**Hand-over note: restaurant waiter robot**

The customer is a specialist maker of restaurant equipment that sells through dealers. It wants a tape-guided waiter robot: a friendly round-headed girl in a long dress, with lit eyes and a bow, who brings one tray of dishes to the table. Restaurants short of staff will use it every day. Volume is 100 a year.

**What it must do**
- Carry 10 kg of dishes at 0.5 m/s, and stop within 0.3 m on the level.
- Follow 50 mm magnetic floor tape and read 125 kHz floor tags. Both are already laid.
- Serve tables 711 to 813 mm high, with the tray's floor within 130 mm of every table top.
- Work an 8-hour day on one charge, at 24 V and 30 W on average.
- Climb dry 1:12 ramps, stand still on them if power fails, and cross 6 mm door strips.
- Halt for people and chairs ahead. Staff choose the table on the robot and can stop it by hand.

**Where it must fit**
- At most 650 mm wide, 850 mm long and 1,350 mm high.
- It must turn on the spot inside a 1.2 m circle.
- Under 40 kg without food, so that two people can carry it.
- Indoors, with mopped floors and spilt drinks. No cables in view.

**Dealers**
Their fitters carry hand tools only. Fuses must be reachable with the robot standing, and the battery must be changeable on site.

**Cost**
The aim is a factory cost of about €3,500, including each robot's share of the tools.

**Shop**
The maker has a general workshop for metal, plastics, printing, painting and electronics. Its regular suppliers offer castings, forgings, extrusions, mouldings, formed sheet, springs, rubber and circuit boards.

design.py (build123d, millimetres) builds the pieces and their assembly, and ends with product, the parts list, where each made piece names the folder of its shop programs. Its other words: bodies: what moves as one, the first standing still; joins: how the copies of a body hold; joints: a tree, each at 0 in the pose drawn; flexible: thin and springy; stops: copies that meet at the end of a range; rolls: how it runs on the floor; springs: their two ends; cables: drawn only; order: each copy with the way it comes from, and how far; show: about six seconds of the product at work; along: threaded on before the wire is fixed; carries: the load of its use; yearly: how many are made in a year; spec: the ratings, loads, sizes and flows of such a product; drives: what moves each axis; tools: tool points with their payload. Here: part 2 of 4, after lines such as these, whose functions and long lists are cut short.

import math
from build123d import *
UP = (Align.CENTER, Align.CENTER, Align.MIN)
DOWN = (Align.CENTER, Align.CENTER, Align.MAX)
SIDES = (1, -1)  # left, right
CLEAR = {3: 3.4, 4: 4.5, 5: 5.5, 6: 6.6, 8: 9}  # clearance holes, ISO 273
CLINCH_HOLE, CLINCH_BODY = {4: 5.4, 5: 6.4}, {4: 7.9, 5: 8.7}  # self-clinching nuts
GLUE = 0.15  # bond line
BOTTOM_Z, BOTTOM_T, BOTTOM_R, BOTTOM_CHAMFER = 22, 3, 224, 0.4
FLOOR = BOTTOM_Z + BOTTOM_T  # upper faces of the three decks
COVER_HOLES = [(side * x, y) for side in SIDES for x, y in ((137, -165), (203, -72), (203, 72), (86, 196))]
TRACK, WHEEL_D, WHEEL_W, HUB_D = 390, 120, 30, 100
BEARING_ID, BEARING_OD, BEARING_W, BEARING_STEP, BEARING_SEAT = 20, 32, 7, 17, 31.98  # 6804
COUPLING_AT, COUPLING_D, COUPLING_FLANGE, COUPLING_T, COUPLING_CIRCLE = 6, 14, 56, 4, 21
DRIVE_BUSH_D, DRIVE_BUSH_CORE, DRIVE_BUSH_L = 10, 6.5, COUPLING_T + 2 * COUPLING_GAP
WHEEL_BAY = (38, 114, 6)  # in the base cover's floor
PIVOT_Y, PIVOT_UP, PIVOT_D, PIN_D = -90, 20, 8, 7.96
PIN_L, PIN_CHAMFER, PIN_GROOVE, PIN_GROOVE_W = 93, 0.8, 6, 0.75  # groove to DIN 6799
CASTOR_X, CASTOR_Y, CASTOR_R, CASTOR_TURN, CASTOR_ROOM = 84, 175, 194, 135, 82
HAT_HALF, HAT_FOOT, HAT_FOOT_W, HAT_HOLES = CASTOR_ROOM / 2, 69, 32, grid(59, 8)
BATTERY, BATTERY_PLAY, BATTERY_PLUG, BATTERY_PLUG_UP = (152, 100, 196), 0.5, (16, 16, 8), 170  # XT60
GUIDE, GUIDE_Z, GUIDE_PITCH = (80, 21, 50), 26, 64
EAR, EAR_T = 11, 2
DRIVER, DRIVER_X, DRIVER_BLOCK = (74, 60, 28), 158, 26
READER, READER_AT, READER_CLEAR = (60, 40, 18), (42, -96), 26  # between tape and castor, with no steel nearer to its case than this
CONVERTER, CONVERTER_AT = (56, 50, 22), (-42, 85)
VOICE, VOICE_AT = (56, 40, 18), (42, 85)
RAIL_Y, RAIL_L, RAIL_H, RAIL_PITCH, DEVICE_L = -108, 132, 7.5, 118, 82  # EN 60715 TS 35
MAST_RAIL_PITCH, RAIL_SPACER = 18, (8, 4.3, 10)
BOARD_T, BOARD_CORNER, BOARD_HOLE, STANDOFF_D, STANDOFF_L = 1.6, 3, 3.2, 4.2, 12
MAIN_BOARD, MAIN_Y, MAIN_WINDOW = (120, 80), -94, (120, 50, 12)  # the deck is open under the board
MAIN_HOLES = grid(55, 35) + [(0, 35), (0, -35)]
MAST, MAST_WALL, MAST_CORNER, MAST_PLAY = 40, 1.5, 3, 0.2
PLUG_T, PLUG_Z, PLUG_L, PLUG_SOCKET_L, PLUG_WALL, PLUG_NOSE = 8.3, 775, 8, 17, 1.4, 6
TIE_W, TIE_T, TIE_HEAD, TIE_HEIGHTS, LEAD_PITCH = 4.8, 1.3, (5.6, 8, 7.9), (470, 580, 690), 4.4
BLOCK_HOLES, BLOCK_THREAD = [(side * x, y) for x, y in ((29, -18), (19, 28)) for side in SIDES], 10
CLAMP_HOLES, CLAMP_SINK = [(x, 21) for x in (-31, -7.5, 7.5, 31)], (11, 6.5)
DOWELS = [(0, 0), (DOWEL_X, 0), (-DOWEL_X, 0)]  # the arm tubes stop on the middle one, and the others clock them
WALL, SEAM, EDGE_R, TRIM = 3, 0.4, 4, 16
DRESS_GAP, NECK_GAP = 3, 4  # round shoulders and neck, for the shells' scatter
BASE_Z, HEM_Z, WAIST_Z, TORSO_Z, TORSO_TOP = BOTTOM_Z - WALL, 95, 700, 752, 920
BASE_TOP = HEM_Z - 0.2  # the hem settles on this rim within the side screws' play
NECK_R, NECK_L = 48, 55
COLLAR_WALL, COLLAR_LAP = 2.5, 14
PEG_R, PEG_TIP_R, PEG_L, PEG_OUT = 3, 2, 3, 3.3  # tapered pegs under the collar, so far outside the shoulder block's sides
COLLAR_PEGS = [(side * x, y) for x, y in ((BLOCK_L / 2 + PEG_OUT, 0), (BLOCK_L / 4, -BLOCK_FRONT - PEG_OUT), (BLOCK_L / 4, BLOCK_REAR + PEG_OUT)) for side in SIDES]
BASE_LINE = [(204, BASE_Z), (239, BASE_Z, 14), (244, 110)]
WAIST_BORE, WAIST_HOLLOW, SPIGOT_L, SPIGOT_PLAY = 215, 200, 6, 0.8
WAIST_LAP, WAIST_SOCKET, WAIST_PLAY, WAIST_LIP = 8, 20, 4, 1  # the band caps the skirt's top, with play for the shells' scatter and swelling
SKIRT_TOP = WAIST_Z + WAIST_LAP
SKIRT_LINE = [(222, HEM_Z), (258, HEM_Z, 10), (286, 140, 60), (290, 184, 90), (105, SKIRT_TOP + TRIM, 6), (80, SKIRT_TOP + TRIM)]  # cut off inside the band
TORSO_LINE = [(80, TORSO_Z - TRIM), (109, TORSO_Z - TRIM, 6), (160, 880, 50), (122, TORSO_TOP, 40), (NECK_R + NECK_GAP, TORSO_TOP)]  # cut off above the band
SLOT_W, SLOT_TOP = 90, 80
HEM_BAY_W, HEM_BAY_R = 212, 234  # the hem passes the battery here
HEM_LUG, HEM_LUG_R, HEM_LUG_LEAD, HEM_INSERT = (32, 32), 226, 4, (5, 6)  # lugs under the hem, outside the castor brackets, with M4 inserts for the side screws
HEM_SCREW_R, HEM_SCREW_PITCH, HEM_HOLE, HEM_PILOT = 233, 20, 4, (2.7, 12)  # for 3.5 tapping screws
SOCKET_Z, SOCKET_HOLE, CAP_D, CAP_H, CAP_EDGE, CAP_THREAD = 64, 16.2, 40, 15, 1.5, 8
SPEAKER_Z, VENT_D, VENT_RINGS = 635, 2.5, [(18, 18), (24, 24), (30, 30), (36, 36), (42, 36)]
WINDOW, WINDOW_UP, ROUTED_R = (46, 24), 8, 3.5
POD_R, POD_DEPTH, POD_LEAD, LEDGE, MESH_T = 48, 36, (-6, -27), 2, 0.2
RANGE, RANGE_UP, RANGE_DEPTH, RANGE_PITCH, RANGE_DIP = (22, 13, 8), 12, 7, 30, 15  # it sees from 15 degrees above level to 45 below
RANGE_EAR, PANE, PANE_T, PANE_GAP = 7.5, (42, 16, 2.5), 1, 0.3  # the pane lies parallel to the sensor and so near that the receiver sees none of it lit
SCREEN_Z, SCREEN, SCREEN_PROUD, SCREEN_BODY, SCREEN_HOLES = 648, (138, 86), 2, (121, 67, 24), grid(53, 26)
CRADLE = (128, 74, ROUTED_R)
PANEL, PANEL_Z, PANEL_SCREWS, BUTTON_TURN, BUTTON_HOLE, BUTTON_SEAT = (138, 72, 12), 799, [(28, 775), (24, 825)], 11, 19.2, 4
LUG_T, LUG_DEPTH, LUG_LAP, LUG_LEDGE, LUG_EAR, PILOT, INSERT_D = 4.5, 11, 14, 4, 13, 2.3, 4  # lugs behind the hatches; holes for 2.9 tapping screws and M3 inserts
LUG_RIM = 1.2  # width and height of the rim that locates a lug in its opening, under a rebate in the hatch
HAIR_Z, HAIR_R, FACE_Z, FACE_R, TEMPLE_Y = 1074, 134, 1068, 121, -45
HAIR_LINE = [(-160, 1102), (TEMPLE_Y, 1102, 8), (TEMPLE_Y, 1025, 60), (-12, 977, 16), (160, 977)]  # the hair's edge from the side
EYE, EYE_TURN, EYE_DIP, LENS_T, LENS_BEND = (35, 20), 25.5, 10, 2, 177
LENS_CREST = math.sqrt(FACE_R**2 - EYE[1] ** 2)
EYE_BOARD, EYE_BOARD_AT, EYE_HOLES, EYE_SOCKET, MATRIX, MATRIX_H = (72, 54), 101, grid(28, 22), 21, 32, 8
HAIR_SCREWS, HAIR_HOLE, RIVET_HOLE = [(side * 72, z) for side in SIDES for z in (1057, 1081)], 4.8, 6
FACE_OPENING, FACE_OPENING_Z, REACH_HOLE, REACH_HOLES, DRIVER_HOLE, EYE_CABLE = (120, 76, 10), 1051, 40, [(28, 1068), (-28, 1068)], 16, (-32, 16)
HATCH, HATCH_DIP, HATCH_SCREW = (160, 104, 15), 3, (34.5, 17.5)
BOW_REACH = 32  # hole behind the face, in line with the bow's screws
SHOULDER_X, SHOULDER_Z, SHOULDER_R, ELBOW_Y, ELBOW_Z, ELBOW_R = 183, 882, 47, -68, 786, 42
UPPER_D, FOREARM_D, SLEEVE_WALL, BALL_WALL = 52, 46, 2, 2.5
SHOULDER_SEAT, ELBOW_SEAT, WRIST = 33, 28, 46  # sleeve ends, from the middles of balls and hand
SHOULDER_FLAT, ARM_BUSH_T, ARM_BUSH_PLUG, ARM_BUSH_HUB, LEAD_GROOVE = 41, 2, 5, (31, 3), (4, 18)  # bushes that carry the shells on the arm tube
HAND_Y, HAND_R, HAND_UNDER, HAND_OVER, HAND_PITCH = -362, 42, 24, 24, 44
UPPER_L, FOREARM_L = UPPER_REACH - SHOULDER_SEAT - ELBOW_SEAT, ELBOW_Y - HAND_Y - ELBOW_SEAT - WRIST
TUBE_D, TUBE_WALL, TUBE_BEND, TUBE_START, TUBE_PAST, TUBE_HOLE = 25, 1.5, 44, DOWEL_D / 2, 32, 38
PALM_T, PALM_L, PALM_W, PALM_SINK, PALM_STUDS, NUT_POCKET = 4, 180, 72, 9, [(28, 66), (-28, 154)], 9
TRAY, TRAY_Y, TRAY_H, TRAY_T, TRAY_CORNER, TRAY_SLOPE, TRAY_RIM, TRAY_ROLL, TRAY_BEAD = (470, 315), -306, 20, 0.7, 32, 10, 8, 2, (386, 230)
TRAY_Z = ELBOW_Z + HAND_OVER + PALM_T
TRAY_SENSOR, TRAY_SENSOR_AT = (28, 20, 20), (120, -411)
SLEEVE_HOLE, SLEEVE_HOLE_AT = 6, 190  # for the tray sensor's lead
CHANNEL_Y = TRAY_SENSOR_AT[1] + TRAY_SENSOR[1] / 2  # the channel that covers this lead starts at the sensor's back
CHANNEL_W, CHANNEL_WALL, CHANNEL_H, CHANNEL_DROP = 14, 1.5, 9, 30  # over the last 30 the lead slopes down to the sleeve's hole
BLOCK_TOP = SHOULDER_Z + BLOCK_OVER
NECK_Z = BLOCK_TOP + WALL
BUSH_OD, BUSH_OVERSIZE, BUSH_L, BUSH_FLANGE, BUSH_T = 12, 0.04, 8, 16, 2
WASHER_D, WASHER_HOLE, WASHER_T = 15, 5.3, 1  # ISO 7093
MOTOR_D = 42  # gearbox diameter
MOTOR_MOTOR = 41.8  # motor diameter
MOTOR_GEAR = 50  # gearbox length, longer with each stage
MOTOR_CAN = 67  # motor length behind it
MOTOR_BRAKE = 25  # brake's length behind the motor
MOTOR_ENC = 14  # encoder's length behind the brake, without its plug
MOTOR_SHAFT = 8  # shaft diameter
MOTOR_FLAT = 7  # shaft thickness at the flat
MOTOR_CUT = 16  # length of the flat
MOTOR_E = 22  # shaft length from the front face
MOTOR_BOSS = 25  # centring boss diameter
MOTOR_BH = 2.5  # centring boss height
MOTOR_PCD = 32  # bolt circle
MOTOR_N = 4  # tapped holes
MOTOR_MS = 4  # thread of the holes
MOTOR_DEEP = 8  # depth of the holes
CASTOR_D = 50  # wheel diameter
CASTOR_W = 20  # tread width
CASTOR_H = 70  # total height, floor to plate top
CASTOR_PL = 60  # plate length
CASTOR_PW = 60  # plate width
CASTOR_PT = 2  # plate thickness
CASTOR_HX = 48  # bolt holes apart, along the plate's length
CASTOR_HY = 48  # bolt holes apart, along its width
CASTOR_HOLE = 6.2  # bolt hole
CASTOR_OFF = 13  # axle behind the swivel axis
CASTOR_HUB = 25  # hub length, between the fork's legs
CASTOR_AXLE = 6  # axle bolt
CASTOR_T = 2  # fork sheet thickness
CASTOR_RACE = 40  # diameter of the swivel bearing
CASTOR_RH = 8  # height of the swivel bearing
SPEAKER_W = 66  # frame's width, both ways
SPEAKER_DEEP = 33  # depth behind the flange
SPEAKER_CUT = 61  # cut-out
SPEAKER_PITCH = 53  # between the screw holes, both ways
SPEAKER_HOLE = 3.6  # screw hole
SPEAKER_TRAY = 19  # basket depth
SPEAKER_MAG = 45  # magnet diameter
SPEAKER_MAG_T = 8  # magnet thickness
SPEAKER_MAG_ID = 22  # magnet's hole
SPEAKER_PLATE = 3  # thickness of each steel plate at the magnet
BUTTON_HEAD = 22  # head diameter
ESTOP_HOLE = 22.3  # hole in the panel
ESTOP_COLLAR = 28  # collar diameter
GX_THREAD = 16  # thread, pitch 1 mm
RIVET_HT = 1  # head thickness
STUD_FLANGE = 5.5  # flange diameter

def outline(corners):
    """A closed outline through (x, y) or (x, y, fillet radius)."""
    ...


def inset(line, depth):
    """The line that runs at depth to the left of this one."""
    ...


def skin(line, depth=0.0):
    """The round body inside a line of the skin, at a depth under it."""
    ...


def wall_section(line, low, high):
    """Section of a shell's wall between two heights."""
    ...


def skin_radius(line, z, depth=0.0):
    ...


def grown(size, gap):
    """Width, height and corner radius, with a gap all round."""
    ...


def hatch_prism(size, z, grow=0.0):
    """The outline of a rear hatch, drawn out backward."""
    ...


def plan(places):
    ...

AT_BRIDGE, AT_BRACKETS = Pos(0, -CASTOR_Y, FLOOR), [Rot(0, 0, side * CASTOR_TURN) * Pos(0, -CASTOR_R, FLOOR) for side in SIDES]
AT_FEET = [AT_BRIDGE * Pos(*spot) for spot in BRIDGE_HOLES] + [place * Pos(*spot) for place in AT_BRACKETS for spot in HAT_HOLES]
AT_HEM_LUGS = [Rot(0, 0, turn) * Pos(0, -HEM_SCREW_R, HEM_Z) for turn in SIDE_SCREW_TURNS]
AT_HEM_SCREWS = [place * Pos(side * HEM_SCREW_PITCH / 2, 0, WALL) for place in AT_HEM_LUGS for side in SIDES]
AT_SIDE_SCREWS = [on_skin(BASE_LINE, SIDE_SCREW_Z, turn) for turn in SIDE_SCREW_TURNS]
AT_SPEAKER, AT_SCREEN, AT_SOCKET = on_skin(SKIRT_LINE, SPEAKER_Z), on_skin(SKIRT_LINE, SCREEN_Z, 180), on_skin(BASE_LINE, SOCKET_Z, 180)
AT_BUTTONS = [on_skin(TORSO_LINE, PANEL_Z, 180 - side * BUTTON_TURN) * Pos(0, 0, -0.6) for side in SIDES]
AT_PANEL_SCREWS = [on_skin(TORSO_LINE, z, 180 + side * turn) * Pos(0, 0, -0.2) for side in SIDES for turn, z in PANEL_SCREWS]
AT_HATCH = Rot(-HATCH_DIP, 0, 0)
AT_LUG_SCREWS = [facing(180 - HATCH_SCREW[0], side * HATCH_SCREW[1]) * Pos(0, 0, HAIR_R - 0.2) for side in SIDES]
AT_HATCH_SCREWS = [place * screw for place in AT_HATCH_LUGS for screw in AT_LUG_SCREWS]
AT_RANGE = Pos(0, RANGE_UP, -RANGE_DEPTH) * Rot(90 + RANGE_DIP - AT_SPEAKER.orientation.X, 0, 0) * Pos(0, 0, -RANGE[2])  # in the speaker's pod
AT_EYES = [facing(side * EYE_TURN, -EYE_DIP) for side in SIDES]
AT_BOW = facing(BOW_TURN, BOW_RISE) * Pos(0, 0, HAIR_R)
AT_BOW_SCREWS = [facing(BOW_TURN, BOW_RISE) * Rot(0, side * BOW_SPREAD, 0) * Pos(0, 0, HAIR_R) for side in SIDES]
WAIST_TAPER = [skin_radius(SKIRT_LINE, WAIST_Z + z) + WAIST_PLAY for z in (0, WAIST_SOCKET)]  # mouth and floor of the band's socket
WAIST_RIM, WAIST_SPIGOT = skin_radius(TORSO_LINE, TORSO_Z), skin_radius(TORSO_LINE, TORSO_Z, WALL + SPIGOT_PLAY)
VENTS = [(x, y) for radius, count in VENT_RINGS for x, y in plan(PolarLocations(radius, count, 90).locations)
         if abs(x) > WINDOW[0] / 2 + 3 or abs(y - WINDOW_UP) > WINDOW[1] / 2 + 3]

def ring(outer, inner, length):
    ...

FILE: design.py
def make_arm_bush():
    """Glued on the arm tube. Its plug enters the shoulder ball or the forearm's end, up to the flange."""
    with BuildPart() as bush:
        Cylinder(FOREARM_D / 2 - SLEEVE_WALL - GLUE, ARM_BUSH_PLUG, align=DOWN)
        Cylinder(FOREARM_D / 2, ARM_BUSH_T, align=UP)
        rims = bush.edges().filter_by(GeomType.CIRCLE).sort_by(Axis.Z)
        chamfer([rims[0], rims[-1]], 1)
        Cylinder(ARM_BUSH_HUB[0] / 2, ARM_BUSH_T + ARM_BUSH_HUB[1], align=UP)
        Hole(TUBE_D / 2 + GLUE)
        chamfer(bush.faces().sort_by(Axis.Z)[-1].edges(), 0.5)
        Cone(TUBE_D / 2 + 1.5, TUBE_D / 2 + GLUE, ARM_BUSH_PLUG, align=DOWN, mode=Mode.SUBTRACT)  # room for the start of the tube's bend
        Box(*LEAD_GROOVE, TUBE_D, align=(Align.CENTER, Align.MIN, Align.CENTER), mode=Mode.SUBTRACT)  # for the tray sensor's lead
    return bush.part


def make_upper_arm():
    return ring(UPPER_D, UPPER_D - 2 * SLEEVE_WALL, UPPER_L)


def make_forearm():
    with BuildPart() as sleeve:
        add(ring(FOREARM_D, FOREARM_D - 2 * SLEEVE_WALL, FOREARM_L))
        with Locations(Location((0, FOREARM_D / 2, SLEEVE_HOLE_AT), (-90, 0, 0))):
            Hole(SLEEVE_HOLE / 2, 2 * SLEEVE_WALL)
    return sleeve.part


def make_hand():
    with BuildPart() as hand:
        with Locations((0, 0, -HAND_UNDER)):
            Cylinder(HAND_R, HAND_UNDER + HAND_OVER, align=UP)
        fillet(hand.edges().sort_by(Axis.Z)[0], 7)
        with Locations(Rot(-90, 0, 0)):  # wrist, and the spigot for the forearm
            Cylinder(FOREARM_D / 2, WRIST, align=UP)
            Cylinder(FOREARM_D / 2 - SLEEVE_WALL - GLUE, WRIST + 12, align=UP)
        with BuildSketch(Plane.XZ.offset(TUBE_PAST + 1)):
            Circle(TUBE_D / 2 + GLUE)
        extrude(amount=-3 * HAND_R, mode=Mode.SUBTRACT)
        chamfer(hand.faces().sort_by(Axis.Y)[-1].edges(), 1)
        with BuildSketch(Plane.XY.offset(HAND_OVER)):  # hollows under the hand plate
            Circle(HAND_R - 4)
            Rectangle(TUBE_D + 2 * WALL, 2 * HAND_R, mode=Mode.SUBTRACT)
        extrude(amount=4 - HAND_UNDER - HAND_OVER, mode=Mode.SUBTRACT)
        with GridLocations(1, HAND_PITCH, 1, 2):
            Hole(CLEAR[4] / 2)
        with BuildSketch(Plane.XY.offset(-HAND_UNDER)):  # pockets for M4 nuts
            with GridLocations(1, HAND_PITCH, 1, 2):
                RegularPolygon(3.7, 6, major_radius=False)
        extrude(amount=NUT_POCKET, mode=Mode.SUBTRACT)
    return hand.part


def make_hand_plate():
    with BuildPart() as plate:
        with BuildSketch():
            Circle(HAND_R - 2)
            RectangleRounded(PALM_W, PALM_L, 10, align=(Align.CENTER, Align.MIN))
        extrude(amount=PALM_T)
        with Locations(*PALM_STUDS):
            Hole(STUD_FLANGE / 2 + 0.15)
        with Locations(*[(0, side * HAND_PITCH / 2, PALM_T) for side in SIDES]):
            CounterSinkHole(CLEAR[4] / 2, 4.5, counter_sink_angle=90)
    return plate.part


def make_left_lead_channel():
    """Glued under the tray, it hides a tray sensor's lead as far as the forearm. It is open above, so that it closes over the lead from below."""
    half, low = CHANNEL_W / 2, ELBOW_Z - TRAY_Z - CHANNEL_W / 2
    end = ELBOW_Y - ELBOW_SEAT - SLEEVE_HOLE_AT - CHANNEL_Y + half
    reach = SHOULDER_X - FOREARM_D / 2 - SEAM - TRAY_SENSOR_AT[0]
    with BuildPart() as channel:
        for wall, top, mode in ((0, low + CHANNEL_W, Mode.ADD), (CHANNEL_WALL, CHANNEL_WALL, Mode.SUBTRACT)):
            run = (half - wall, SEAM - 2 * wall, -CHANNEL_H, wall)
            drop = (half - wall, end - CHANNEL_DROP - CHANNEL_W + wall, low, wall)
            branch = (reach + wall, end - CHANNEL_W + wall, low, top)  # to the forearm's hole
            for far, start, floor, roof in (run, drop, branch):
                with BuildSketch(Plane.XY.offset(floor + wall)):
                    with Locations((wall - half, start)):
                        Rectangle(far + half - wall, end - wall - start, align=Align.MIN)
                extrude(amount=roof - floor - wall, mode=mode)
    return channel.part


def make_right_lead_channel():
    with BuildPart() as channel:
        mirror(make_left_lead_channel(), Plane.YZ)
    return channel.part


# ---------------------------------------------------------------- base cover and skirt


def floor_opening():
    """The base cover's open floor, with bays for wheels, castors and the screw heads of bridge and brackets."""
    with BuildSketch() as opening:
        Circle(BASE_LINE[0][0])
        with GridLocations(TRACK, 1, 2, 1):
            RectangleRounded(*WHEEL_BAY)
        with Locations(*[(side * CASTOR_X, -CASTOR_Y) for side in SIDES], *plan(AT_BRACKETS)):
            Circle(CASTOR_ROOM / 2)
        with Locations(*plan(AT_FEET[:2])):
            Circle(9)
        with Locations(*[place * Pos(0, -HAT_HOLES[0][1], -FLOOR) for place in AT_BRACKETS]):
            SlotCenterToCenter(2 * HAT_HOLES[0][0], 18)
    return opening.sketch


def hem_opening():
    with BuildSketch() as opening:
        Circle(HEM_BAY_R)
        Rectangle(HEM_BAY_W, 2 * HEM_BAY_R, align=(Align.CENTER, Align.MIN), mode=Mode.INTERSECT)
        Circle(SKIRT_LINE[0][0])
        fillet(opening.vertices().filter_by(lambda v: v.Y > 1), 8)
    return opening.sketch


def make_base_cover():
    with BuildPart() as cover:
        revolve(wall_section(BASE_LINE, BASE_Z, BASE_TOP), Axis.Z)
        Box(SLOT_W, 2 * BOTTOM_R, SLOT_TOP, align=(Align.CENTER, Align.MAX, Align.MIN), mode=Mode.SUBTRACT)
        extrude(floor_opening(), BASE_TOP, mode=Mode.SUBTRACT)
        with Locations(*COVER_HOLES):
            Hole(CLEAR[5] / 2)
        with Locations(*AT_SIDE_SCREWS):
            Hole(CLEAR[4] / 2, 2 * WALL)
        with Locations(AT_SOCKET):
            Hole(SOCKET_HOLE / 2, 2 * WALL)  # GX16 socket
    return cover.part


def make_skirt():
    with BuildPart() as skirt:
        revolve(wall_section(SKIRT_LINE, HEM_Z, SKIRT_TOP), Axis.Z)
        extrude(hem_opening(), HEM_Z + 2 * WALL, mode=Mode.SUBTRACT)
        with Locations(*AT_HEM_SCREWS):
            Hole(HEM_HOLE / 2, 2 * WALL)
        with BuildSketch(Plane(AT_SPEAKER)):
            with Locations((0, WINDOW_UP)):
                RectangleRounded(*WINDOW, ROUTED_R)
            with Locations(*VENTS):
                Circle(VENT_D / 2)
        extrude(amount=5 * WALL, both=True, mode=Mode.SUBTRACT)
        with BuildSketch(Plane(AT_SCREEN)):
            RectangleRounded(*grown(CRADLE, SEAM))
        extrude(amount=10 * WALL, both=True, mode=Mode.SUBTRACT)
    return skirt.part


def make_hem_lug():
    """Screwed under the hem. It leads the skirt onto the base cover's rim, and takes a side screw in its insert."""
    (width, height), local = HEM_LUG, AT_HEM_LUGS[0].inverse()
    inner, outer = HEM_SCREW_R - HEM_LUG_R, HEM_SCREW_R - skin_radius(BASE_LINE, HEM_Z)
    ramp = HEM_LUG_LEAD + WALL
    with BuildPart() as lug:
        extrude(Plane.YZ * outline([(inner, 0), (outer, 0), (outer, ramp - height), (outer + ramp, -height), (inner, -height)]), width / 2, both=True)
        add(local * skin(BASE_LINE, WALL), mode=Mode.INTERSECT)
        with GridLocations(HEM_SCREW_PITCH, 1, 2, 1):
            Hole(HEM_PILOT[0] / 2, HEM_PILOT[1])
        with Locations(local * AT_SIDE_SCREWS[0]):
            Hole(HEM_INSERT[0] / 2)
    return lug.part


def pane(sketch, t, radius):
    """A flat outline, hot-bent about y, so that its ends lean toward the bend's axis; its crest lies at z = 0."""
    ends = [Pos(0, 0, z - t) * scale(sketch, (1 + z / radius, 1, 1), mode=Mode.PRIVATE) for z in (10, -10)]
    with BuildPart() as sheet:
        loft(ends, ruled=True)
        with BuildSketch(Plane.XZ):
            with Locations((0, -radius)):
                Circle(radius)
                Circle(radius - t, mode=Mode.SUBTRACT)
        extrude(amount=radius, both=True, mode=Mode.INTERSECT)
    return sheet.part


def make_sensor_window():
    with BuildPart() as window:
        with BuildSketch():
            RectangleRounded(*PANE)
        extrude(amount=PANE_T)
    return window.part


def make_speaker_pod():
    """Glued inside the skirt: the speaker on its back, the range sensor on its tilted bridge, and a nose that fills the window's opening and holds the pane on the sensor."""
    seat = Plane(AT_RANGE).offset(RANGE[2] + PANE_GAP - GLUE)
    with BuildPart() as nose:
        with BuildSketch():
            with Locations((0, WINDOW_UP)):
                RectangleRounded(*grown((*WINDOW, ROUTED_R), -GLUE))
        extrude(amount=-POD_DEPTH)
        add(AT_SPEAKER.inverse() * skin(SKIRT_LINE), mode=Mode.INTERSECT)
        split(bisect_by=seat.offset(-LEDGE))
        with BuildSketch(seat):  # the recess falls outward, so that it drains
            RectangleRounded(*grown(PANE, GLUE))
        extrude(amount=POD_DEPTH, mode=Mode.SUBTRACT)
        with BuildSketch(seat):
            Rectangle(RANGE[0] + 2 * PANE_GAP, RANGE[1] + 2 * PANE_GAP)
            SlotCenterToCenter(RANGE_PITCH, RANGE_EAR + 2 * PANE_GAP)
        extrude(amount=-LEDGE, mode=Mode.SUBTRACT)
    with BuildPart() as pod:
        Cylinder(POD_R, POD_DEPTH, align=DOWN)
        add(AT_SPEAKER.inverse() * skin(SKIRT_LINE, WALL + GLUE), mode=Mode.INTERSECT)
        Cylinder(POD_R - WALL, POD_DEPTH - WALL, align=DOWN, mode=Mode.SUBTRACT)
        Hole(SPEAKER_CUT / 2)
        with Locations((0, 0, -POD_DEPTH - 1.2)):
            with GridLocations(SPEAKER_PITCH, SPEAKER_PITCH, 2, 2):
                Cylinder(3.4, 11, align=UP)
                Hole(PILOT / 2)
        add(nose.part)
        with Locations(*[(side * (WINDOW[0] / 2 - 0.2), WINDOW_UP, -2 * WALL) for side in SIDES]):  # cheeks, from the nose to the bridge
            Box(2, WINDOW[1], 15, align=DOWN)
        with Locations(AT_RANGE):
            Box(2 * POD_R, 10, 8, align=DOWN)
            with GridLocations(RANGE_PITCH, 1, 2, 1):
                Hole(PILOT / 2, 9)
        Cylinder(POD_R, 4 * POD_DEPTH, mode=Mode.INTERSECT)
        with Locations(Location((POD_R, *POD_LEAD), (0, 90, 0))):
            Hole(4, 2 * WALL)  # the sensor's lead leaves at the side, so that nothing drains into the base
    return pod.part


def make_speaker_mesh():
    """Stuck behind the speaker's holes: it passes sound and sheds spilt drinks."""
    with BuildPart() as mesh:
        Cylinder(POD_R - WALL - GLUE, POD_DEPTH, align=DOWN)
        with BuildSketch():
            with Locations((0, WINDOW_UP)):
                RectangleRounded(*grown((*WINDOW, ROUTED_R), SEAM))
        extrude(amount=-POD_DEPTH, mode=Mode.SUBTRACT)
        add(AT_SPEAKER.inverse() * skin(SKIRT_LINE, WALL), mode=Mode.INTERSECT)
        add(AT_SPEAKER.inverse() * skin(SKIRT_LINE, WALL + MESH_T), mode=Mode.SUBTRACT)
    return mesh.part


def make_screen_cradle():
    floor = SCREEN_PROUD - SCREEN_BODY[2]
    with BuildPart() as cradle:
        with BuildSketch(Plane.XY.offset(SCREEN_PROUD)):
            RectangleRounded(*SCREEN, 4)
        extrude(amount=-SCREEN_BODY[2] - WALL)
        add(AT_SCREEN.inverse() * skin(SKIRT_LINE, -GLUE), mode=Mode.SUBTRACT)
        with BuildSketch(Plane.XY.offset(SCREEN_PROUD)):
            RectangleRounded(*CRADLE)
        extrude(amount=-SCREEN_BODY[2] - WALL)
        with Locations((0, 0, floor)):
            Box(SCREEN_BODY[0] + 2 * SEAM, SCREEN_BODY[1] + 2 * SEAM, SCREEN_BODY[2], align=UP, mode=Mode.SUBTRACT)
        with BuildSketch(Plane.XY.offset(floor)):
            RectangleRounded(90, 50, 5)
            with Locations(*SCREEN_HOLES):
                Circle(CLEAR[3] / 2)
        extrude(amount=-WALL, mode=Mode.SUBTRACT)
    return cradle.part


def cap_outline():
    with BuildSketch() as lobes:
        Circle(CAP_D / 2)
        with PolarLocations(CAP_D / 2 + 6, 6, 30):
            Circle(10, mode=Mode.SUBTRACT)
        fillet(lobes.vertices().filter_by(lambda v: abs(v.Y) > 0.1), 2)
    return lobes.sketch


def make_socket_cap():
    with BuildPart() as cap:
        extrude(cap_outline(), CAP_H)
        fillet(cap.faces().sort_by(Axis.Z)[-1].edges(), CAP_EDGE)
        Cylinder(GX_THREAD / 2, CAP_THREAD, align=UP, mode=Mode.SUBTRACT)  # M16 x 1 of the GX16 socket
    return cap.part


# ---------------------------------------------------------------- torso


def make_waist_band():
    """Its spigot is glued into the torso; its taper caps the skirt's top without touching it and sheds spills."""
    (mouth, floor), rim, spigot = WAIST_TAPER, WAIST_RIM, WAIST_SPIGOT
    height, bore = TORSO_Z - WAIST_Z, WAIST_BORE / 2
    with BuildPart() as band:
        with BuildSketch(Plane.XZ):
            with BuildLine():
                Polyline((rim, height), (spigot, height), (spigot, height + SPIGOT_L), (bore, height + SPIGOT_L), (bore, WAIST_SOCKET), (floor, WAIST_SOCKET), (mouth, 0), (mouth + WAIST_LIP, 0))
                RadiusArc((mouth + WAIST_LIP, 0), (rim, height), WAIST_HOLLOW)
            make_face()
        revolve(axis=Axis.Z)
        chamfer(band.edges().filter_by(GeomType.CIRCLE).group_by(Axis.Z)[-1].sort_by(SortBy.RADIUS)[-1], 1)
    return band.part


def torso_form(depth=0.0):
    """The closed body that is moulded, with a socket for each shoulder ball, at a depth under its skin."""
    with BuildPart() as body:
        add(skin(TORSO_LINE, depth))
        with GridLocations(2 * SHOULDER_X, 1, 2, 1):
            with Locations((0, 0, SHOULDER_Z)):
                Sphere(SHOULDER_R + DRESS_GAP + depth, rotation=(0, 0, 90), mode=Mode.SUBTRACT)
        fillet(body.faces().filter_by(GeomType.SPHERE).edges(), 6 - depth)
    return body.part


def make_torso():
    with BuildPart() as torso:
        add(torso_form())
        add(torso_form(WALL), mode=Mode.SUBTRACT)
        split(bisect_by=Plane.XY.offset(TORSO_Z))
        with Locations(Location((0, 0, SHOULDER_Z), (0, 90, 0))):
            Hole(TUBE_HOLE / 2)
        with Locations((0, 0, TORSO_TOP)):
            Hole(NECK_R + NECK_GAP)
        add(hatch_prism(PANEL, PANEL_Z, SEAM), mode=Mode.SUBTRACT)
    return torso.part


def make_collar():
    """A cup that is glued under the torso's top, with its rim in the neck opening. The neck screws clamp its floor on the shoulder block."""
    radius, under = NECK_R + NECK_GAP - GLUE, TORSO_TOP - WALL - BLOCK_TOP
    with BuildPart() as collar:
        Cylinder(radius, under + WALL - 1, align=UP)
        chamfer(collar.edges().filter_by(GeomType.CIRCLE), 0.8)
        with Locations((0, 0, under)):
            Cylinder(radius + COLLAR_LAP, WALL, align=DOWN)
        with Locations((0, 0, WALL)):
            Cylinder(radius - COLLAR_WALL, NECK_L, align=UP, mode=Mode.SUBTRACT)
        for spots, d in ((BLOCK_HOLES, CLEAR[5]), (CLAMP_HOLES, CLAMP_SINK[0]), (DOWELS[1:], CLAMP_SINK[0]), ([(0, EYE_CABLE[0])], EYE_CABLE[1])):
            with Locations(*spots):
                Hole(d / 2)
        with Locations(*COLLAR_PEGS):  # they centre the torso on the block
            Cone(PEG_TIP_R, PEG_R, PEG_L, align=DOWN)
    return collar.part


def lug(form, size, z, screws):
    """A frame that is glued behind a hatch's opening in the shell round form(0). Its rim fits the opening, and its bosses take the inserts."""
    with BuildPart() as rim:
        add(hatch_prism(size, z, SEAM - GLUE))
        add(hatch_prism(size, z, -LUG_RIM), mode=Mode.SUBTRACT)
        add(form(WALL - LUG_RIM), mode=Mode.INTERSECT)
        add(form(WALL + LUG_RIM), mode=Mode.SUBTRACT)
    with BuildPart() as frame:
        add(hatch_prism(size, z, LUG_LAP))
        add(hatch_prism(size, z, -LUG_LEDGE), mode=Mode.SUBTRACT)
        with Locations(*screws):
            Cylinder(LUG_EAR, LUG_DEPTH, align=DOWN)
        add(form(WALL + LUG_T), mode=Mode.SUBTRACT)
        with Locations(*screws):
            Cylinder(5.5, LUG_DEPTH, align=DOWN)
        add(form(WALL), mode=Mode.INTERSECT)
        add(rim.part)
        with Locations(*screws):
            Hole(INSERT_D / 2, LUG_DEPTH)
    return frame.part


def rebate(form, size, z):
    """What a hatch loses under its edge, for the lug's rim."""
    with BuildPart() as room:
        add(form(WALL - LUG_RIM - 0.2))
        add(hatch_prism(size, z, -LUG_RIM - 0.3), mode=Mode.SUBTRACT)
    return room.part


def torso_skin(depth):
    return skin([TORSO_LINE[1][:2], *TORSO_LINE[2:]], depth)


def make_panel_lug():
    with BuildPart() as frame:
        add(lug(torso_skin, PANEL, PANEL_Z, AT_PANEL_SCREWS))
        split(bisect_by=Plane.XY.offset(TORSO_Z + SPIGOT_L + SEAM))
    return frame.part


def make_back_panel():
    with BuildPart() as panel:
        revolve(wall_section(TORSO_LINE, TORSO_Z, TORSO_TOP), Axis.Z)
        add(hatch_prism(PANEL, PANEL_Z), mode=Mode.INTERSECT)
        add(rebate(torso_skin, PANEL, PANEL_Z), mode=Mode.SUBTRACT)
        for place, seat, head, hole in zip(AT_BUTTONS, (14, 17), (BUTTON_HEAD, ESTOP_COLLAR), (BUTTON_HOLE, ESTOP_HOLE)):
            with Locations(place * Pos(0, 0, -1)):  # flat seats for power button, emergency stop and their nuts
                Cylinder(seat, BUTTON_SEAT - 1, align=DOWN)
            with Locations(place):
                Cylinder(head / 2 + SEAM, 2, align=UP, mode=Mode.SUBTRACT)
                Hole(hole / 2)
        with Locations(*AT_PANEL_SCREWS):
            CounterSinkHole(CLEAR[3] / 2, 3.4, 2 * WALL, 90)
    return panel.part


# ---------------------------------------------------------------- head


def hair_side(depth):
    """All that lies on the hair's side of its edge, from a depth behind that edge."""
    line = inset(HAIR_LINE, depth)
    with BuildPart() as side:
        extrude(Plane.YZ * outline([*line, (line[-1][0], HAIR_Z + 2 * HAIR_R), (line[0][0], HAIR_Z + 2 * HAIR_R)]), 2 * HAIR_R, both=True)
    return side.part


def hair_skin(depth):
    return Solid.make_sphere(HAIR_R - depth).rotate(Axis.Z, -90)


def make_hatch_lug():
    """One end of the frame, low enough to pass through the opening."""
    with BuildPart() as end:
        add(lug(hair_skin, HATCH, 0, AT_LUG_SCREWS))
        with Locations((HATCH[0] / 2, 0)):
            Box(3 * LUG_LAP, 2 * HAIR_R, HATCH[1] - 3, mode=Mode.INTERSECT)
    return end.part


def bow_reach():
    """Where the bow's axis leaves the hair again, through the slanted wall behind the cheek."""
    (y0, z0, _), (y1, z1, _) = HAIR_LINE[2:4]
    wall = Plane((0, y0, z0 - HAIR_Z), (1, 0, 0), (0, z1 - z0, y0 - y1))
    return Location(Plane(Axis((0, 0, 0), AT_BOW.position).intersect(wall), wall.x_dir, wall.z_dir))


def on_temples(spots, z):
    """Places on the flat wall where hair and face meet, for a piece whose origin lies at z; their z points backward."""
    return [Location((x, TEMPLE_Y, height - z), (-90, 0, 0)) for x, height in spots]


def hair_form(depth=0.0):
    with BuildPart() as body:
        Sphere(HAIR_R - depth)
        add(Pos(0, 0, -HAIR_Z) * hair_side(depth), mode=Mode.INTERSECT)
        fillet(body.faces().filter_by(GeomType.SPHERE).edges().filter_by(lambda e: e.bounding_box().max.Z < HAIR_R / 2), EDGE_R - depth)
    return body.part

def make_hair():
    with BuildPart() as hair:
        add(hair_form())
        add(hair_form(WALL), mode=Mode.SUBTRACT)
        add(AT_HATCH * hatch_prism(HATCH, 0, SEAM), mode=Mode.SUBTRACT)
        for places, d in ((on_temples(HAIR_SCREWS, HAIR_Z), HAIR_HOLE), (on_temples(REACH_HOLES, HAIR_Z), REACH_HOLE), (AT_BOW_SCREWS, CLEAR[3]), ([bow_reach()], BOW_REACH)):
            with Locations(*places):
                Hole(d / 2, 2 * WALL)
    return hair.part


def make_hair_hatch():
    with BuildPart() as hatch:
        Sphere(HAIR_R)
        add(AT_HATCH * hatch_prism(HATCH, 0), mode=Mode.INTERSECT)
        add(AT_HATCH * rebate(hair_skin, HATCH, 0), mode=Mode.SUBTRACT)
        Sphere(HAIR_R - WALL, mode=Mode.SUBTRACT)
        with Locations(*AT_HATCH_SCREWS):
            CounterSinkHole(CLEAR[3] / 2, 3.4, 2 * WALL, 90)
    return hatch.part


def make_bow():
    with BuildPart() as wing:
        extrude(outline([(14, -13, 6), (80, -58, 11), (73, 0, 30), (80, 58, 11), (14, 13, 6)]), 14)
        fillet(wing.faces().sort_by(Axis.Z)[-1].edges() + wing.faces().sort_by(Axis.Z)[0].edges(), 5)
    with BuildPart() as bow:
        with BuildSketch(Plane.XY.offset(-6)):  # the knot
            SlotOverall(64, 40)
        extrude(amount=24)
        fillet(bow.faces().sort_by(Axis.Z)[-1].edges(), 13)
        with Locations(*[Rot(0, 0, turn) * Rot(0, 9, 0) for turn in (0, 180)]):
            add(wing.part)
        with Locations((0, 0, -HAIR_R)):
            Sphere(HAIR_R, rotation=(90, 0, 0), mode=Mode.SUBTRACT)
        with Locations(*[AT_BOW.inverse() * place for place in AT_BOW_SCREWS]):
            Hole(PILOT / 2, 12)
    return bow.part


def eye_outline(grow=0.0):
    with BuildSketch() as flat:
        Ellipse(EYE[0] + grow, EYE[1] + grow)
    return flat.sketch


def face_form(depth=0.0):
    """Face, chin and neck, a rivet nut's head short of the hair; the origin is the middle of its ball."""
    with BuildPart() as body:
        Sphere(FACE_R - depth)
        add(Pos(0, 0, -FACE_Z) * hair_side(-RIVET_HT - depth), mode=Mode.SUBTRACT)
        fillet(body.faces().filter_by(GeomType.SPHERE).edges().filter_by(lambda e: e.bounding_box().min.Z > 10 - FACE_R), EDGE_R - depth)
        with Locations((0, 0, NECK_Z - FACE_Z + depth)):
            Cylinder(NECK_R - depth, NECK_L, align=UP)
        rims = body.edges().filter_by(GeomType.CIRCLE).filter_by(Plane.XY).group_by(Axis.Z)
        fillet(rims[0], 6 - depth)
        fillet(rims[1], WALL + depth)
    return body.part


def make_face_shell():
    with BuildPart() as face:
        add(face_form())
        add(face_form(WALL), mode=Mode.SUBTRACT)
        for place in AT_EYES:
            extrude(Plane(place).offset(EYE_BOARD_AT) * eye_outline(GLUE), 30, mode=Mode.SUBTRACT)
        add(Pos(0, TEMPLE_Y - 3 * WALL) * hatch_prism(FACE_OPENING, FACE_OPENING_Z - FACE_Z), mode=Mode.SUBTRACT)
        with Locations(*on_temples(HAIR_SCREWS, FACE_Z)):
            Hole(RIVET_HOLE / 2, 2 * WALL)
        with Locations(*BLOCK_HOLES):
            Cylinder(CLEAR[5] / 2, FACE_Z - NECK_Z, align=DOWN, mode=Mode.SUBTRACT)
            Cylinder(DRIVER_HOLE / 2, FACE_R, align=DOWN, mode=Mode.SUBTRACT)
        with Locations((0, EYE_CABLE[0], NECK_Z - FACE_Z)):
            Hole(EYE_CABLE[1] / 2, 2 * WALL)
    return face.part


def make_eye_frame():
    # Glued behind the eye: a rim that fits its opening and carries the lens, and four posts for the board
    with BuildPart() as rim:
        extrude(Plane.XY.offset(EYE_BOARD_AT) * eye_outline(), 30)
        Sphere(FACE_R - WALL - LENS_T / 2, rotation=(90, 0, 0), mode=Mode.SUBTRACT)
        with Locations(Location((0, 0, LENS_CREST - LENS_BEND), (90, 0, 0))):
            Cylinder(LENS_BEND - LENS_T - GLUE, FACE_R, mode=Mode.INTERSECT)
    with BuildPart() as frame:
        with BuildSketch(Plane.XY.offset(EYE_BOARD_AT)):
            RectangleRounded(2 * EYE[0] + 8, EYE_BOARD[1], 10)
        extrude(amount=30)
        Sphere(FACE_R - WALL - LENS_T, rotation=(90, 0, 0), mode=Mode.SUBTRACT)
        with Locations(*[(x, y, EYE_BOARD_AT) for x, y in EYE_HOLES]):
            Cylinder(3.5, 30, align=UP)
            Hole(PILOT / 2, 9)
        Sphere(FACE_R - WALL - GLUE, rotation=(90, 0, 0), mode=Mode.INTERSECT)
        add(rim.part)
        extrude(Plane.XY.offset(EYE_BOARD_AT) * eye_outline(-2), 30, mode=Mode.SUBTRACT)
    return frame.part


def make_eye_lens():
    return pane(eye_outline(), LENS_T, LENS_BEND)  # curved one way only, its rim flush with the face


# ---------------------------------------------------------------- bought parts


def make_tray():
    """Stainless catering tray with a rolled rim and a bead round its floor."""
    under = TRAY_RIM + TRAY_SLOPE
    with BuildPart() as hollow:
        for z, less in ((TRAY_T, under + 0.4), (TRAY_H, TRAY_RIM + 0.8)):
            with BuildSketch(Plane.XY.offset(z)):
                RectangleRounded(TRAY[0] - 2 * less, TRAY[1] - 2 * less, TRAY_CORNER - less)
        loft(ruled=True)
        fillet(hollow.faces().sort_by(Axis.Z)[0].edges(), 5 - TRAY_T)
    with BuildPart() as tray:
        for z, less in ((0, under), (TRAY_H - TRAY_T, TRAY_RIM + 0.3)):
            with BuildSketch(Plane.XY.offset(z)):
                RectangleRounded(TRAY[0] - 2 * less, TRAY[1] - 2 * less, TRAY_CORNER - less)
        loft(ruled=True)
        fillet(tray.faces().sort_by(Axis.Z)[0].edges(), 5)
        with BuildSketch(Plane.XY.offset(TRAY_H - TRAY_T)) as rim:
            RectangleRounded(TRAY[0] - 2 * TRAY_ROLL, TRAY[1] - 2 * TRAY_ROLL, TRAY_CORNER - TRAY_ROLL)
        extrude(amount=TRAY_T)
        with BuildSketch(Plane.XZ):
            with Locations((TRAY[0] / 2 - TRAY_ROLL, TRAY_H - 1.5)):
                Circle(TRAY_ROLL)
        sweep(path=rim.sketch.wire())
        add(hollow.part, mode=Mode.SUBTRACT)
        with BuildSketch(mode=Mode.PRIVATE) as bead:
            RectangleRounded(*TRAY_BEAD, 14)
        for z, mode in ((TRAY_T, Mode.ADD), (0, Mode.SUBTRACT)):
            with BuildSketch(Plane.XZ):
                with Locations((TRAY_BEAD[0] / 2, z)):
                    Trapezoid(8, 1.2, 25, align=(Align.CENTER, Align.MIN))
            sweep(path=bead.sketch.wire(), mode=mode)
    return tray.part


def make_scarf():
    """Wound round the neck, spread on the chest and knotted on the left."""
    with BuildPart() as scarf:
        for z, across, deep, forward in ((0, 88, 82, 20), (6, 86, 80, 19), (10, 73, 69, 11), (16, 71, 67, 10), (20, 60, 59, 4), (26, 58, 57, 3), (30, 51, 51, 0)):
            with BuildSketch(Plane.XY.offset(z)):
                with Locations((0, -forward)):
                    Ellipse(across + 1, deep)
        loft()
        with Locations((68, 12, 20)):
            Sphere(15)
        with Locations(*[Pos(70, 12, 19) * Rot(0, 0, turn) * Rot(0, 100, 0) for turn in (-15, 45)]):
            Cone(6, 11, 36, align=UP)
        Hole(NECK_R + 0.05)
    return scarf.part


def make_battery():
    """The pack, with the plug in its outlet."""
    with BuildPart() as pack:
        Box(*BATTERY, align=UP)
        fillet(pack.edges(), 4)
        with Locations((0, -(BATTERY[1] + BATTERY_PLUG[1]) / 2, BATTERY_PLUG_UP)):
            Box(*BATTERY_PLUG)
    return pack.part


def make_mast_socket(width):
    with BuildPart() as socket:
        Box(width, PLUG_T, PLUG_SOCKET_L, align=DOWN)
        Box(*[size + 0.2 for size in (width - 2 * PLUG_WALL, PLUG_T - 2 * PLUG_WALL, PLUG_NOSE)], align=DOWN, mode=Mode.SUBTRACT)
        extrude(Pos(0, PLUG_T / 2) * (Plane.YZ * outline([(0, -4), (1, -4), (0, -1.5)])), 2, both=True)  # the catch
    return socket.part


def make_figure_plug(width):
    latch = [(0, 4), (1.2, 4), (1.2, -4.1), (0.3, -4.1), (1.2, -6), (2.2, -6), (2.2, 10), (1.2, 10), (1.2, 5.2), (0, 5.2)]
    with BuildPart() as plug:
        Box(width, PLUG_T, PLUG_L, align=UP)
        Box(width - 2 * PLUG_WALL, PLUG_T - 2 * PLUG_WALL, PLUG_NOSE, align=DOWN)
        extrude(Pos(0, PLUG_T / 2) * (Plane.YZ * outline(latch)), 2, both=True)
    return plug.part


def tie(front, back):
    """A cable tie round the mast and what lies so deep on its front and on its back."""
    with BuildPart() as strap:
        with BuildSketch():
            with Locations((0, (back - front) / 2)):
                RectangleRounded(*grown((MAST, front + MAST + back, 0.1), TIE_T))
                RectangleRounded(MAST, front + MAST + back, 0.1, mode=Mode.SUBTRACT)
        extrude(amount=TIE_W / 2, both=True)
        with Locations(((MAST + TIE_HEAD[0]) / 2, 0)):
            Box(*TIE_HEAD)
    return strap.part


def make_cable_tie():
    return tie(LEAD_PITCH, LEAD_PITCH)


def make_socket_tie():
    return tie(0, PLUG_T)


def flanged_case(size, terminals=()):
    """A boxed unit with two screw ears; terminals are its plug blocks, as (x, y, length, width)."""
    with BuildPart() as case:
        Box(*size, align=UP)
        fillet(case.edges().filter_by(Axis.Z), 3)
        Box(size[0] + 2 * EAR, size[1] - 10, EAR_T, align=UP)
        with GridLocations(size[0] + EAR, 1, 2, 1):
            Hole(CLEAR[4] / 2)
        for x, y, length, width in terminals:
            with Locations((x, y, size[2])):
                Box(length, width, 10, align=UP)
    return case.part


def make_driver():
    return flanged_case(DRIVER, [(DRIVER_BLOCK, 0, 10, 48), (-DRIVER_BLOCK, 0, 8, 24)])


def make_converter():
    return flanged_case(CONVERTER, [(0, -16, 46, 9)])


def make_voice_module():
    return flanged_case(VOICE, [(0, -12, 36, 8)])


def make_mark_reader():
    return flanged_case(READER, [(0, 0, 12, 6)])


def make_guide_sensor():
    with BuildPart() as sensor:
        Box(*GUIDE, align=(Align.CENTER, Align.MAX, Align.CENTER))
        fillet(sensor.edges().filter_by(Axis.Y), 3)
        with Locations(*[Location((side * GUIDE_PITCH / 2, 0, 0), (90, 0, 0)) for side in SIDES]):
            Hole(4 / 2, 8)
    return sensor.part


def make_range_sensor():
    with BuildPart() as sensor:
        with BuildSketch():
            SlotCenterToCenter(RANGE_PITCH, RANGE_EAR)
        extrude(amount=1.5)
        Box(*RANGE, align=UP)
        with Locations(*[(side * 2, 0, RANGE[2]) for side in SIDES]):
            Hole(1.2, 0.3)  # emitter and receiver
        with GridLocations(RANGE_PITCH, 1, 2, 1):
            Hole(BOARD_HOLE / 2)
    return sensor.part


def make_tray_sensor():
    """The dark box under the tray, beside each hand. Under way it guards the tray's corner; at the table it sees the hand that waves the robot home."""
    with BuildPart() as sensor:
        Box(*TRAY_SENSOR, align=DOWN)
        fillet(sensor.edges().filter_by(Axis.Z), 1.5)
    return sensor.part


def make_touch_screen():
    with BuildPart() as screen:
        with BuildSketch():
            RectangleRounded(*SCREEN, 4)
        extrude(amount=5)
        fillet(screen.faces().sort_by(Axis.Z)[-1].edges(), 1.5)
        Box(*SCREEN_BODY, align=DOWN)
        with Locations((0, 0, 3)):
            add(make_screen_glass(), mode=Mode.SUBTRACT)
        with Locations(*[(58, y, 5) for y in (-9, 0, 9)]):
            Hole(1.2, 0.6)  # status lamps
        with Locations(*[(x, y, -SCREEN_BODY[2]) for x, y in SCREEN_HOLES]):
            Hole(3 / 2, 7)
    return screen.part


def make_screen_glass():
    with BuildPart() as glass:
        Box(96, 56, 2, align=UP)
    return glass.part


def make_rail():
    with BuildPart() as rail:
        half = [(13.5, 0), (13.5, RAIL_H - 1), (17.5, RAIL_H - 1), (17.5, RAIL_H), (12.5, RAIL_H), (12.5, 1)]
        extrude(Plane.YZ * outline(half + [(-y, z) for y, z in half[::-1]]), RAIL_L / 2, both=True)
        for pitch in (RAIL_PITCH, MAST_RAIL_PITCH):
            with GridLocations(pitch, 1, 2, 1):
                Hole(CLEAR[4] / 2)
    return rail.part


def rail_device(width, nose, lever=False, plug=False):
    """A modular device that clips on the rail, whose top is z = 0."""
    with BuildPart() as device:
        with Locations((0, 0, -4)):
            Box(width, DEVICE_L, 44, align=UP)
            Box(width, 45, nose, align=UP)
            Box(width, 33.6, 4, align=UP, mode=Mode.SUBTRACT)
        Box(width, 35, 1, align=DOWN, mode=Mode.SUBTRACT)
        with Locations(*[(0, side * 32, 40) for side in SIDES]):
            Hole(3, 6)  # terminal screws
        if lever:
            Box(width - 8, 8, nose + 4, align=UP)
        if plug:
            Box(width - 8, 18, nose + 8, align=UP)
    return device.part


def board(size, holes):
    with BuildPart() as laminate:
        with BuildSketch():
            RectangleRounded(*size, BOARD_CORNER)
        extrude(amount=BOARD_T)
        with Locations(*holes):
            Hole(BOARD_HOLE / 2)
    return laminate.part


def make_main_board():
    return board(MAIN_BOARD, MAIN_HOLES)


def make_eye_board():
    return board(EYE_BOARD, EYE_HOLES)


def make_led_matrix():
    with BuildPart() as matrix:
        Box(MATRIX - 0.3, MATRIX - 0.3, MATRIX_H, align=UP)
        with BuildSketch(Plane.XY.offset(MATRIX_H)):
            with GridLocations(MATRIX / 8, MATRIX / 8, 8, 8):
                Circle(1.5)
        extrude(amount=-0.3, mode=Mode.SUBTRACT)
    return matrix.part


def make_bush():
    with BuildPart() as bush:
        Cylinder(BUSH_FLANGE / 2, BUSH_T, align=UP)
        Cylinder((BUSH_OD + BUSH_OVERSIZE) / 2, BUSH_L - BUSH_T, align=DOWN)
        Hole(PIVOT_D / 2)
        chamfer(bush.faces().sort_by(Axis.Z)[0].edges(), 0.4)
    return bush.part


def make_drive_bush():
    """Rubber, bonded on a steel sleeve that takes the screw's squeeze."""
    with BuildPart() as bush:
        Cylinder(DRIVE_BUSH_D / 2, COUPLING_T)
        Cylinder(DRIVE_BUSH_CORE / 2, DRIVE_BUSH_L)
        Hole(4.2 / 2)
    return bush.part


def make_pin(d, length, align):
    """A set screw, threaded stud or dowel."""
    with BuildPart() as pin:
        Cylinder(d / 2, length, align=align)
        chamfer(pin.edges().filter_by(GeomType.CIRCLE), d / 10)
    return pin.part


def make_bearing_inner():
    return ring(23.8, BEARING_ID, BEARING_W)


def make_bearing_outer():
    with BuildPart() as race:
        Cylinder(BEARING_OD / 2, BEARING_W, align=UP)
        chamfer(race.edges().filter_by(GeomType.CIRCLE), 0.3)
        Hole(12.1)
        with Locations((0, 0, 0), (0, 0, BEARING_W)):
            Hole(14.2, 0.2)  # the seals lie in from the faces
    return race.part


def make_screw(kind, d, length):
    """ISO 4762 cap, ISO 7380 button, ISO 10642 countersunk, ISO 4017 hexagon or pan head screw."""
    with BuildPart() as screw:
        if kind == "cap":
            top = d
            Cylinder({3: 5.5, 4: 7, 5: 8.5, 6: 10, 8: 13}[d] / 2, top, align=UP)
        elif kind == "button":
            top = 0.55 * d
            revolve(Plane.XZ * outline([(0, 0), (0.95 * d, 0), (0.95 * d, 0.1 * d), (0.75 * d, 0.38 * d), (0.4 * d, top), (0, top)]), Axis.Z)
        elif kind == "sunk":
            top = 0
            Cone(d / 2, 1.12 * d, 0.62 * d, align=DOWN)
        elif kind == "hexagon":
            with BuildSketch():
                RegularPolygon(0.8 * d, 6, major_radius=False)
            extrude(amount=0.7 * d)
        else:
            top = 0.8 * d
            Cylinder(0.94 * d, top, align=UP)
            fillet(screw.edges().sort_by(Axis.Z)[-1], 0.35 * d)
        Cylinder(d / 2, length, align=DOWN)
        if kind != "hexagon":
            with BuildSketch(Plane.XY.offset(top)):
                if kind == "pan":
                    Rectangle(d, d / 4)
                    Rectangle(d / 4, d)
                else:
                    RegularPolygon((0.4 if kind == "cap" else 0.31) * d, 6, major_radius=False)
            extrude(amount=-0.4 * d, mode=Mode.SUBTRACT)
    return screw.part


def make_lock_nut(d):
    """ISO 10511."""
    flats, body, height = {4: (7, 3.2, 5), 6: (10, 5.2, 7)}[d]
    with BuildPart() as nut:
        with BuildSketch():
            RegularPolygon(flats / 2, 6, major_radius=False)
        extrude(amount=body)
        Cylinder(flats / 2 - 0.3, height, align=UP)
        Hole(d / 2)
    return nut.part


def make_clinch_nut(d):
    with BuildPart() as nut:
        Cylinder(CLINCH_BODY[d] / 2, 2, align=UP)
        Cylinder(CLINCH_HOLE[d] / 2, 0.9, align=DOWN)
        Hole(d / 2)
    return nut.part


def make_washer():
    return ring(WASHER_D, WASHER_HOLE, WASHER_T)


def make_e_clip():
    """DIN 6799 size 6."""
    with BuildPart() as clip:
        with BuildSketch():
            Circle(PIN_GROOVE)
            Circle(PIN_GROOVE / 2, mode=Mode.SUBTRACT)
            Rectangle(PIN_GROOVE, 0.8 * PIN_GROOVE, align=(Align.MIN, Align.CENTER), mode=Mode.SUBTRACT)
        extrude(amount=0.7)
    return clip.part


def make_insert(thread, d, length):
    with BuildPart() as insert:
        Cylinder(d / 2, length, align=DOWN)
        Hole(thread / 2)
    return insert.part


def make_gearbox():
    with BuildPart() as box:
        with Locations((0, 0, -MOTOR_GEAR / 2)):
            Cylinder(MOTOR_D / 2, MOTOR_GEAR)
        chamfer(box.edges(), 0.4)
        with BuildSketch(Plane.XY.offset(-MOTOR_DEEP - 1), Plane.XY.offset(2 - MOTOR_GEAR)):
            Circle(MOTOR_D / 2)
            Circle(MOTOR_D / 2 - 0.4, mode=Mode.SUBTRACT)
        extrude(amount=0.5, mode=Mode.SUBTRACT)  # joints of front cover, ring gear and motor flange
        with Locations((0, 0, MOTOR_BH / 2)):
            Cylinder(MOTOR_BOSS / 2, MOTOR_BH)
        with PolarLocations(MOTOR_PCD / 2, MOTOR_N, 45):
            Cylinder(MOTOR_MS / 2, 2 * MOTOR_DEEP, mode=Mode.SUBTRACT)
        Cylinder(MOTOR_SHAFT / 2 + 0.1, 2 * MOTOR_DEEP, mode=Mode.SUBTRACT)
    return box.part


def make_motor():
    end = -MOTOR_GEAR - MOTOR_CAN
    with BuildPart() as motor:
        with Locations((0, 0, end + MOTOR_CAN / 2)):
            Cylinder(MOTOR_MOTOR / 2, MOTOR_CAN)
        fillet(motor.edges().group_by(Axis.Z)[0], MOTOR_MOTOR * 0.03)
        with Locations((0, 0, end + MOTOR_CAN * 0.45)):
            Cylinder(MOTOR_MOTOR / 2 + 0.08, MOTOR_CAN * 0.6)  # flux ring rolled round the can
    return motor.part


def make_motor_brake():
    """The gear motor's rear end: a disc brake that springs close and a coil opens, and the encoder behind it."""
    end = -MOTOR_GEAR - MOTOR_CAN - MOTOR_BRAKE
    with BuildPart() as brake:
        with Locations((0, 0, end)):
            Cylinder(MOTOR_MOTOR / 2, MOTOR_BRAKE, align=UP)
        chamfer(brake.edges().filter_by(GeomType.CIRCLE), 0.5)
        with Locations((0, 0, end)):
            Cylinder(MOTOR_MOTOR * 0.45, MOTOR_ENC, align=DOWN)  # encoder under its cap
        with Locations((0, -MOTOR_MOTOR * 0.2, end - MOTOR_ENC - 2)):
            Box(15, 5, 5)  # six-way plug
        with Locations((0, -MOTOR_MOTOR * 0.2, end - MOTOR_ENC - 3)):
            Box(13, 3.6, 4, mode=Mode.SUBTRACT)
    return brake.part


def make_gearbox_shaft():
    with BuildPart() as shaft:
        with Locations((0, 0, (MOTOR_E - MOTOR_DEEP) / 2)):
            Cylinder(MOTOR_SHAFT / 2, MOTOR_E + MOTOR_DEEP)
        chamfer(shaft.edges().group_by(Axis.Z)[-1], 0.4)
        with Locations((MOTOR_FLAT, 0, MOTOR_E - MOTOR_CUT / 2)):
            Box(MOTOR_SHAFT, MOTOR_SHAFT, MOTOR_CUT, mode=Mode.SUBTRACT)  # the flat
    return shaft.part


def make_castor_plate():
    with BuildPart() as plate:
        with Locations((0, 0, -CASTOR_PT / 2)):
            Box(CASTOR_PL, CASTOR_PW, CASTOR_PT)
        fillet(plate.edges().filter_by(Axis.Z), 2.5 * CASTOR_PT)
        with GridLocations(CASTOR_HX, CASTOR_HY, 2, 2):
            Hole(CASTOR_HOLE / 2)
        with Locations((0, 0, -CASTOR_PT)):  # upper ball race
            Cone(0.36 * CASTOR_RACE, 0.46 * CASTOR_RACE, 0.45 * CASTOR_RH, rotation=(180, 0, 0), align=(Align.CENTER, Align.CENTER, Align.MIN))
        floor = CASTOR_PT + CASTOR_RH + CASTOR_T
        with Locations((0, 0, -floor / 2 - 0.2)):  # king pin, riveted under the fork
            Cylinder(CASTOR_AXLE / 2 + 1, floor + 0.4 - CASTOR_PT)
        with Locations((0, 0, -floor - 0.2)):
            Cone(0.8 * CASTOR_AXLE + 1, 0.6 * CASTOR_AXLE, 0.3 * CASTOR_AXLE, rotation=(180, 0, 0), align=(Align.CENTER, Align.CENTER, Align.MIN))
        Cylinder(0.8 * CASTOR_AXLE, CASTOR_PT, mode=Mode.SUBTRACT)  # the pin's head lies sunk in the plate
    return plate.part


def make_castor_fork():
    top, axle = -CASTOR_PT - CASTOR_RH, CASTOR_D / 2 - CASTOR_H
    with BuildPart() as fork:
        with BuildSketch(Plane.YZ):  # bent sheet: a crown and two legs
            with Locations((0, top - CASTOR_H)):
                RectangleRounded(CASTOR_HUB + 2 * CASTOR_T, 2 * CASTOR_H, 2.5 * CASTOR_T)
                RectangleRounded(CASTOR_HUB, 2 * CASTOR_H - 2 * CASTOR_T, 1.5 * CASTOR_T, mode=Mode.SUBTRACT)
        extrude(amount=2 * CASTOR_D, both=True)
        with BuildSketch(Plane.XZ):  # outline from the side
            with Locations((-CASTOR_OFF, axle)):
                Circle(1.3 * CASTOR_AXLE)
            with Locations((0, top - CASTOR_RH / 2)):
                Rectangle(CASTOR_RACE, CASTOR_RH)
            make_hull()
        extrude(amount=CASTOR_D, both=True, mode=Mode.INTERSECT)
        with Locations((0, 0, top)):  # lower ball race
            Cone(CASTOR_RACE / 2, 0.46 * CASTOR_RACE, 0.5 * CASTOR_RH, align=(Align.CENTER, Align.CENTER, Align.MIN))
        with Locations((0, 0, top)):
            Cylinder(CASTOR_AXLE / 2 + 1.1, 3 * CASTOR_RH, mode=Mode.SUBTRACT)
        with Locations(Location((-CASTOR_OFF, 0, axle), (90, 0, 0))):
            Cylinder(CASTOR_AXLE / 2, CASTOR_HUB + 2 * CASTOR_T + 1.6 * CASTOR_AXLE)
        for side in (-1, 1):  # bolt head and nut
            with BuildSketch(Plane((-CASTOR_OFF, side * (CASTOR_HUB / 2 + CASTOR_T), axle), (1, 0, 0), (0, side, 0))):
                RegularPolygon(0.8 * CASTOR_AXLE, 6, major_radius=False)
            extrude(amount=0.65 * CASTOR_AXLE)
    return fork.part


def make_castor_wheel():
    with BuildPart() as wheel:
        with Locations(Location((-CASTOR_OFF, 0, CASTOR_D / 2 - CASTOR_H), (90, 0, 0))):
            Cylinder(CASTOR_D / 2, CASTOR_W)
        fillet(wheel.edges().filter_by(GeomType.CIRCLE), 0.16 * CASTOR_W)
        for side in (-1, 1):
            with Locations(Location((-CASTOR_OFF, side * CASTOR_W / 2, CASTOR_D / 2 - CASTOR_H), (90, 0, 0))):
                Cylinder(0.38 * CASTOR_D, 0.06 * CASTOR_W, mode=Mode.SUBTRACT)  # the rim lies in from the tread
                Cylinder(0.33 * CASTOR_D, 0.6 * CASTOR_W, mode=Mode.SUBTRACT)
        with Locations(Location((-CASTOR_OFF, 0, CASTOR_D / 2 - CASTOR_H), (90, 0, 0))):
            Cylinder(0.9 * CASTOR_AXLE + 2, CASTOR_HUB - 0.4)
            Cylinder(CASTOR_AXLE / 2 + 0.1, 2 * CASTOR_HUB, mode=Mode.SUBTRACT)
    return wheel.part


def make_speaker_frame():
    a, b = SPEAKER_CUT / 2 - 1.5, min(SPEAKER_MAG / 2 + 3, SPEAKER_CUT / 2 - 2)
    with BuildPart() as frame:
        with BuildSketch(Plane.XZ):  # 0.8 mm sheet, pressed to a bowl
            with BuildLine():
                Polyline((0, -SPEAKER_TRAY), (b, -SPEAKER_TRAY), (a + 0.9, 0), (a + 0.9, 0.8), (a, 0.8), (b - 0.9, -SPEAKER_TRAY + 0.8), (0, -SPEAKER_TRAY + 0.8), close=True)
            make_face()
        revolve(axis=Axis.Z)
        with PolarLocations((a + b) / 2, 4):
            with Locations((0, 0, -SPEAKER_TRAY * 0.48)):
                Box(12, SPEAKER_CUT * 0.42, SPEAKER_TRAY * 0.5, mode=Mode.SUBTRACT)  # windows behind the cone
        with BuildSketch():
            with BuildSketch(mode=Mode.PRIVATE) as rounds:
                Circle(SPEAKER_W / 2)
                with GridLocations(SPEAKER_PITCH, SPEAKER_PITCH, 2, 2):
                    Circle(SPEAKER_HOLE)
            make_hull(rounds.sketch.edges())
            Circle(a, mode=Mode.SUBTRACT)
            with GridLocations(SPEAKER_PITCH, SPEAKER_PITCH, 2, 2):
                Circle(SPEAKER_HOLE / 2, mode=Mode.SUBTRACT)
        extrude(amount=0.8)
        with Locations((0, 0, -SPEAKER_TRAY), (0, 0, -SPEAKER_TRAY - SPEAKER_PLATE - SPEAKER_MAG_T)):
            Cylinder(SPEAKER_MAG / 2 - 1, SPEAKER_PLATE, align=(Align.CENTER, Align.CENTER, Align.MAX))
        with Locations((0, 0, -SPEAKER_TRAY)):
            Cylinder(SPEAKER_MAG_ID / 2 - 2, SPEAKER_DEEP - SPEAKER_TRAY, align=(Align.CENTER, Align.CENTER, Align.MAX))  # the pole
    return frame.part


def make_speaker_magnet():
    with BuildPart() as magnet:
        with Locations((0, 0, -SPEAKER_TRAY - SPEAKER_PLATE)):
            Cylinder(SPEAKER_MAG / 2, SPEAKER_MAG_T, align=(Align.CENTER, Align.CENTER, Align.MAX))
            Cylinder(SPEAKER_MAG_ID / 2, SPEAKER_MAG_T, align=(Align.CENTER, Align.CENTER, Align.MAX), mode=Mode.SUBTRACT)
        chamfer(magnet.edges().filter_by(GeomType.CIRCLE), 0.5)
    return magnet.part


def make_speaker_cone():
    a, c, low, roll = SPEAKER_CUT / 2 - 1.5, SPEAKER_MAG_ID / 2 - 1.4, -SPEAKER_TRAY + 2.5, 0.08 * SPEAKER_W
    with BuildPart() as cone:
        with BuildSketch(Plane.XZ):  # edge, half-round roll, cone and dust cap: one curve drawn twice, 0.4 mm apart
            with BuildLine():
                for z in (0.8, 1.2):
                    Line((a + 1.5, z), (a - 0.5, z))
                    ThreePointArc((a - 0.5, z), (a - 0.5 - roll / 2, z + 0.35 * roll), (a - 0.5 - roll, z))
                    Line((a - 0.5 - roll, z), (c, low + z))
                    ThreePointArc((c, low + z), (c / 2, low + z + 0.26 * c), (0, low + z + 0.35 * c))
                Line((a + 1.5, 0.8), (a + 1.5, 1.2))
                Line((0, low + 0.35 * c + 0.8), (0, low + 0.35 * c + 1.2))
            make_face()
        revolve(axis=Axis.Z)
        with BuildSketch(Plane.XY.offset(0.8)):  # the card ring that holds the edge down
            Circle(SPEAKER_W / 2 - 0.5)
            Circle(a + 0.5, mode=Mode.SUBTRACT)
            with GridLocations(SPEAKER_PITCH, SPEAKER_PITCH, 2, 2):
                Circle(SPEAKER_HOLE, mode=Mode.SUBTRACT)
        extrude(amount=1.2)
    return cone.part
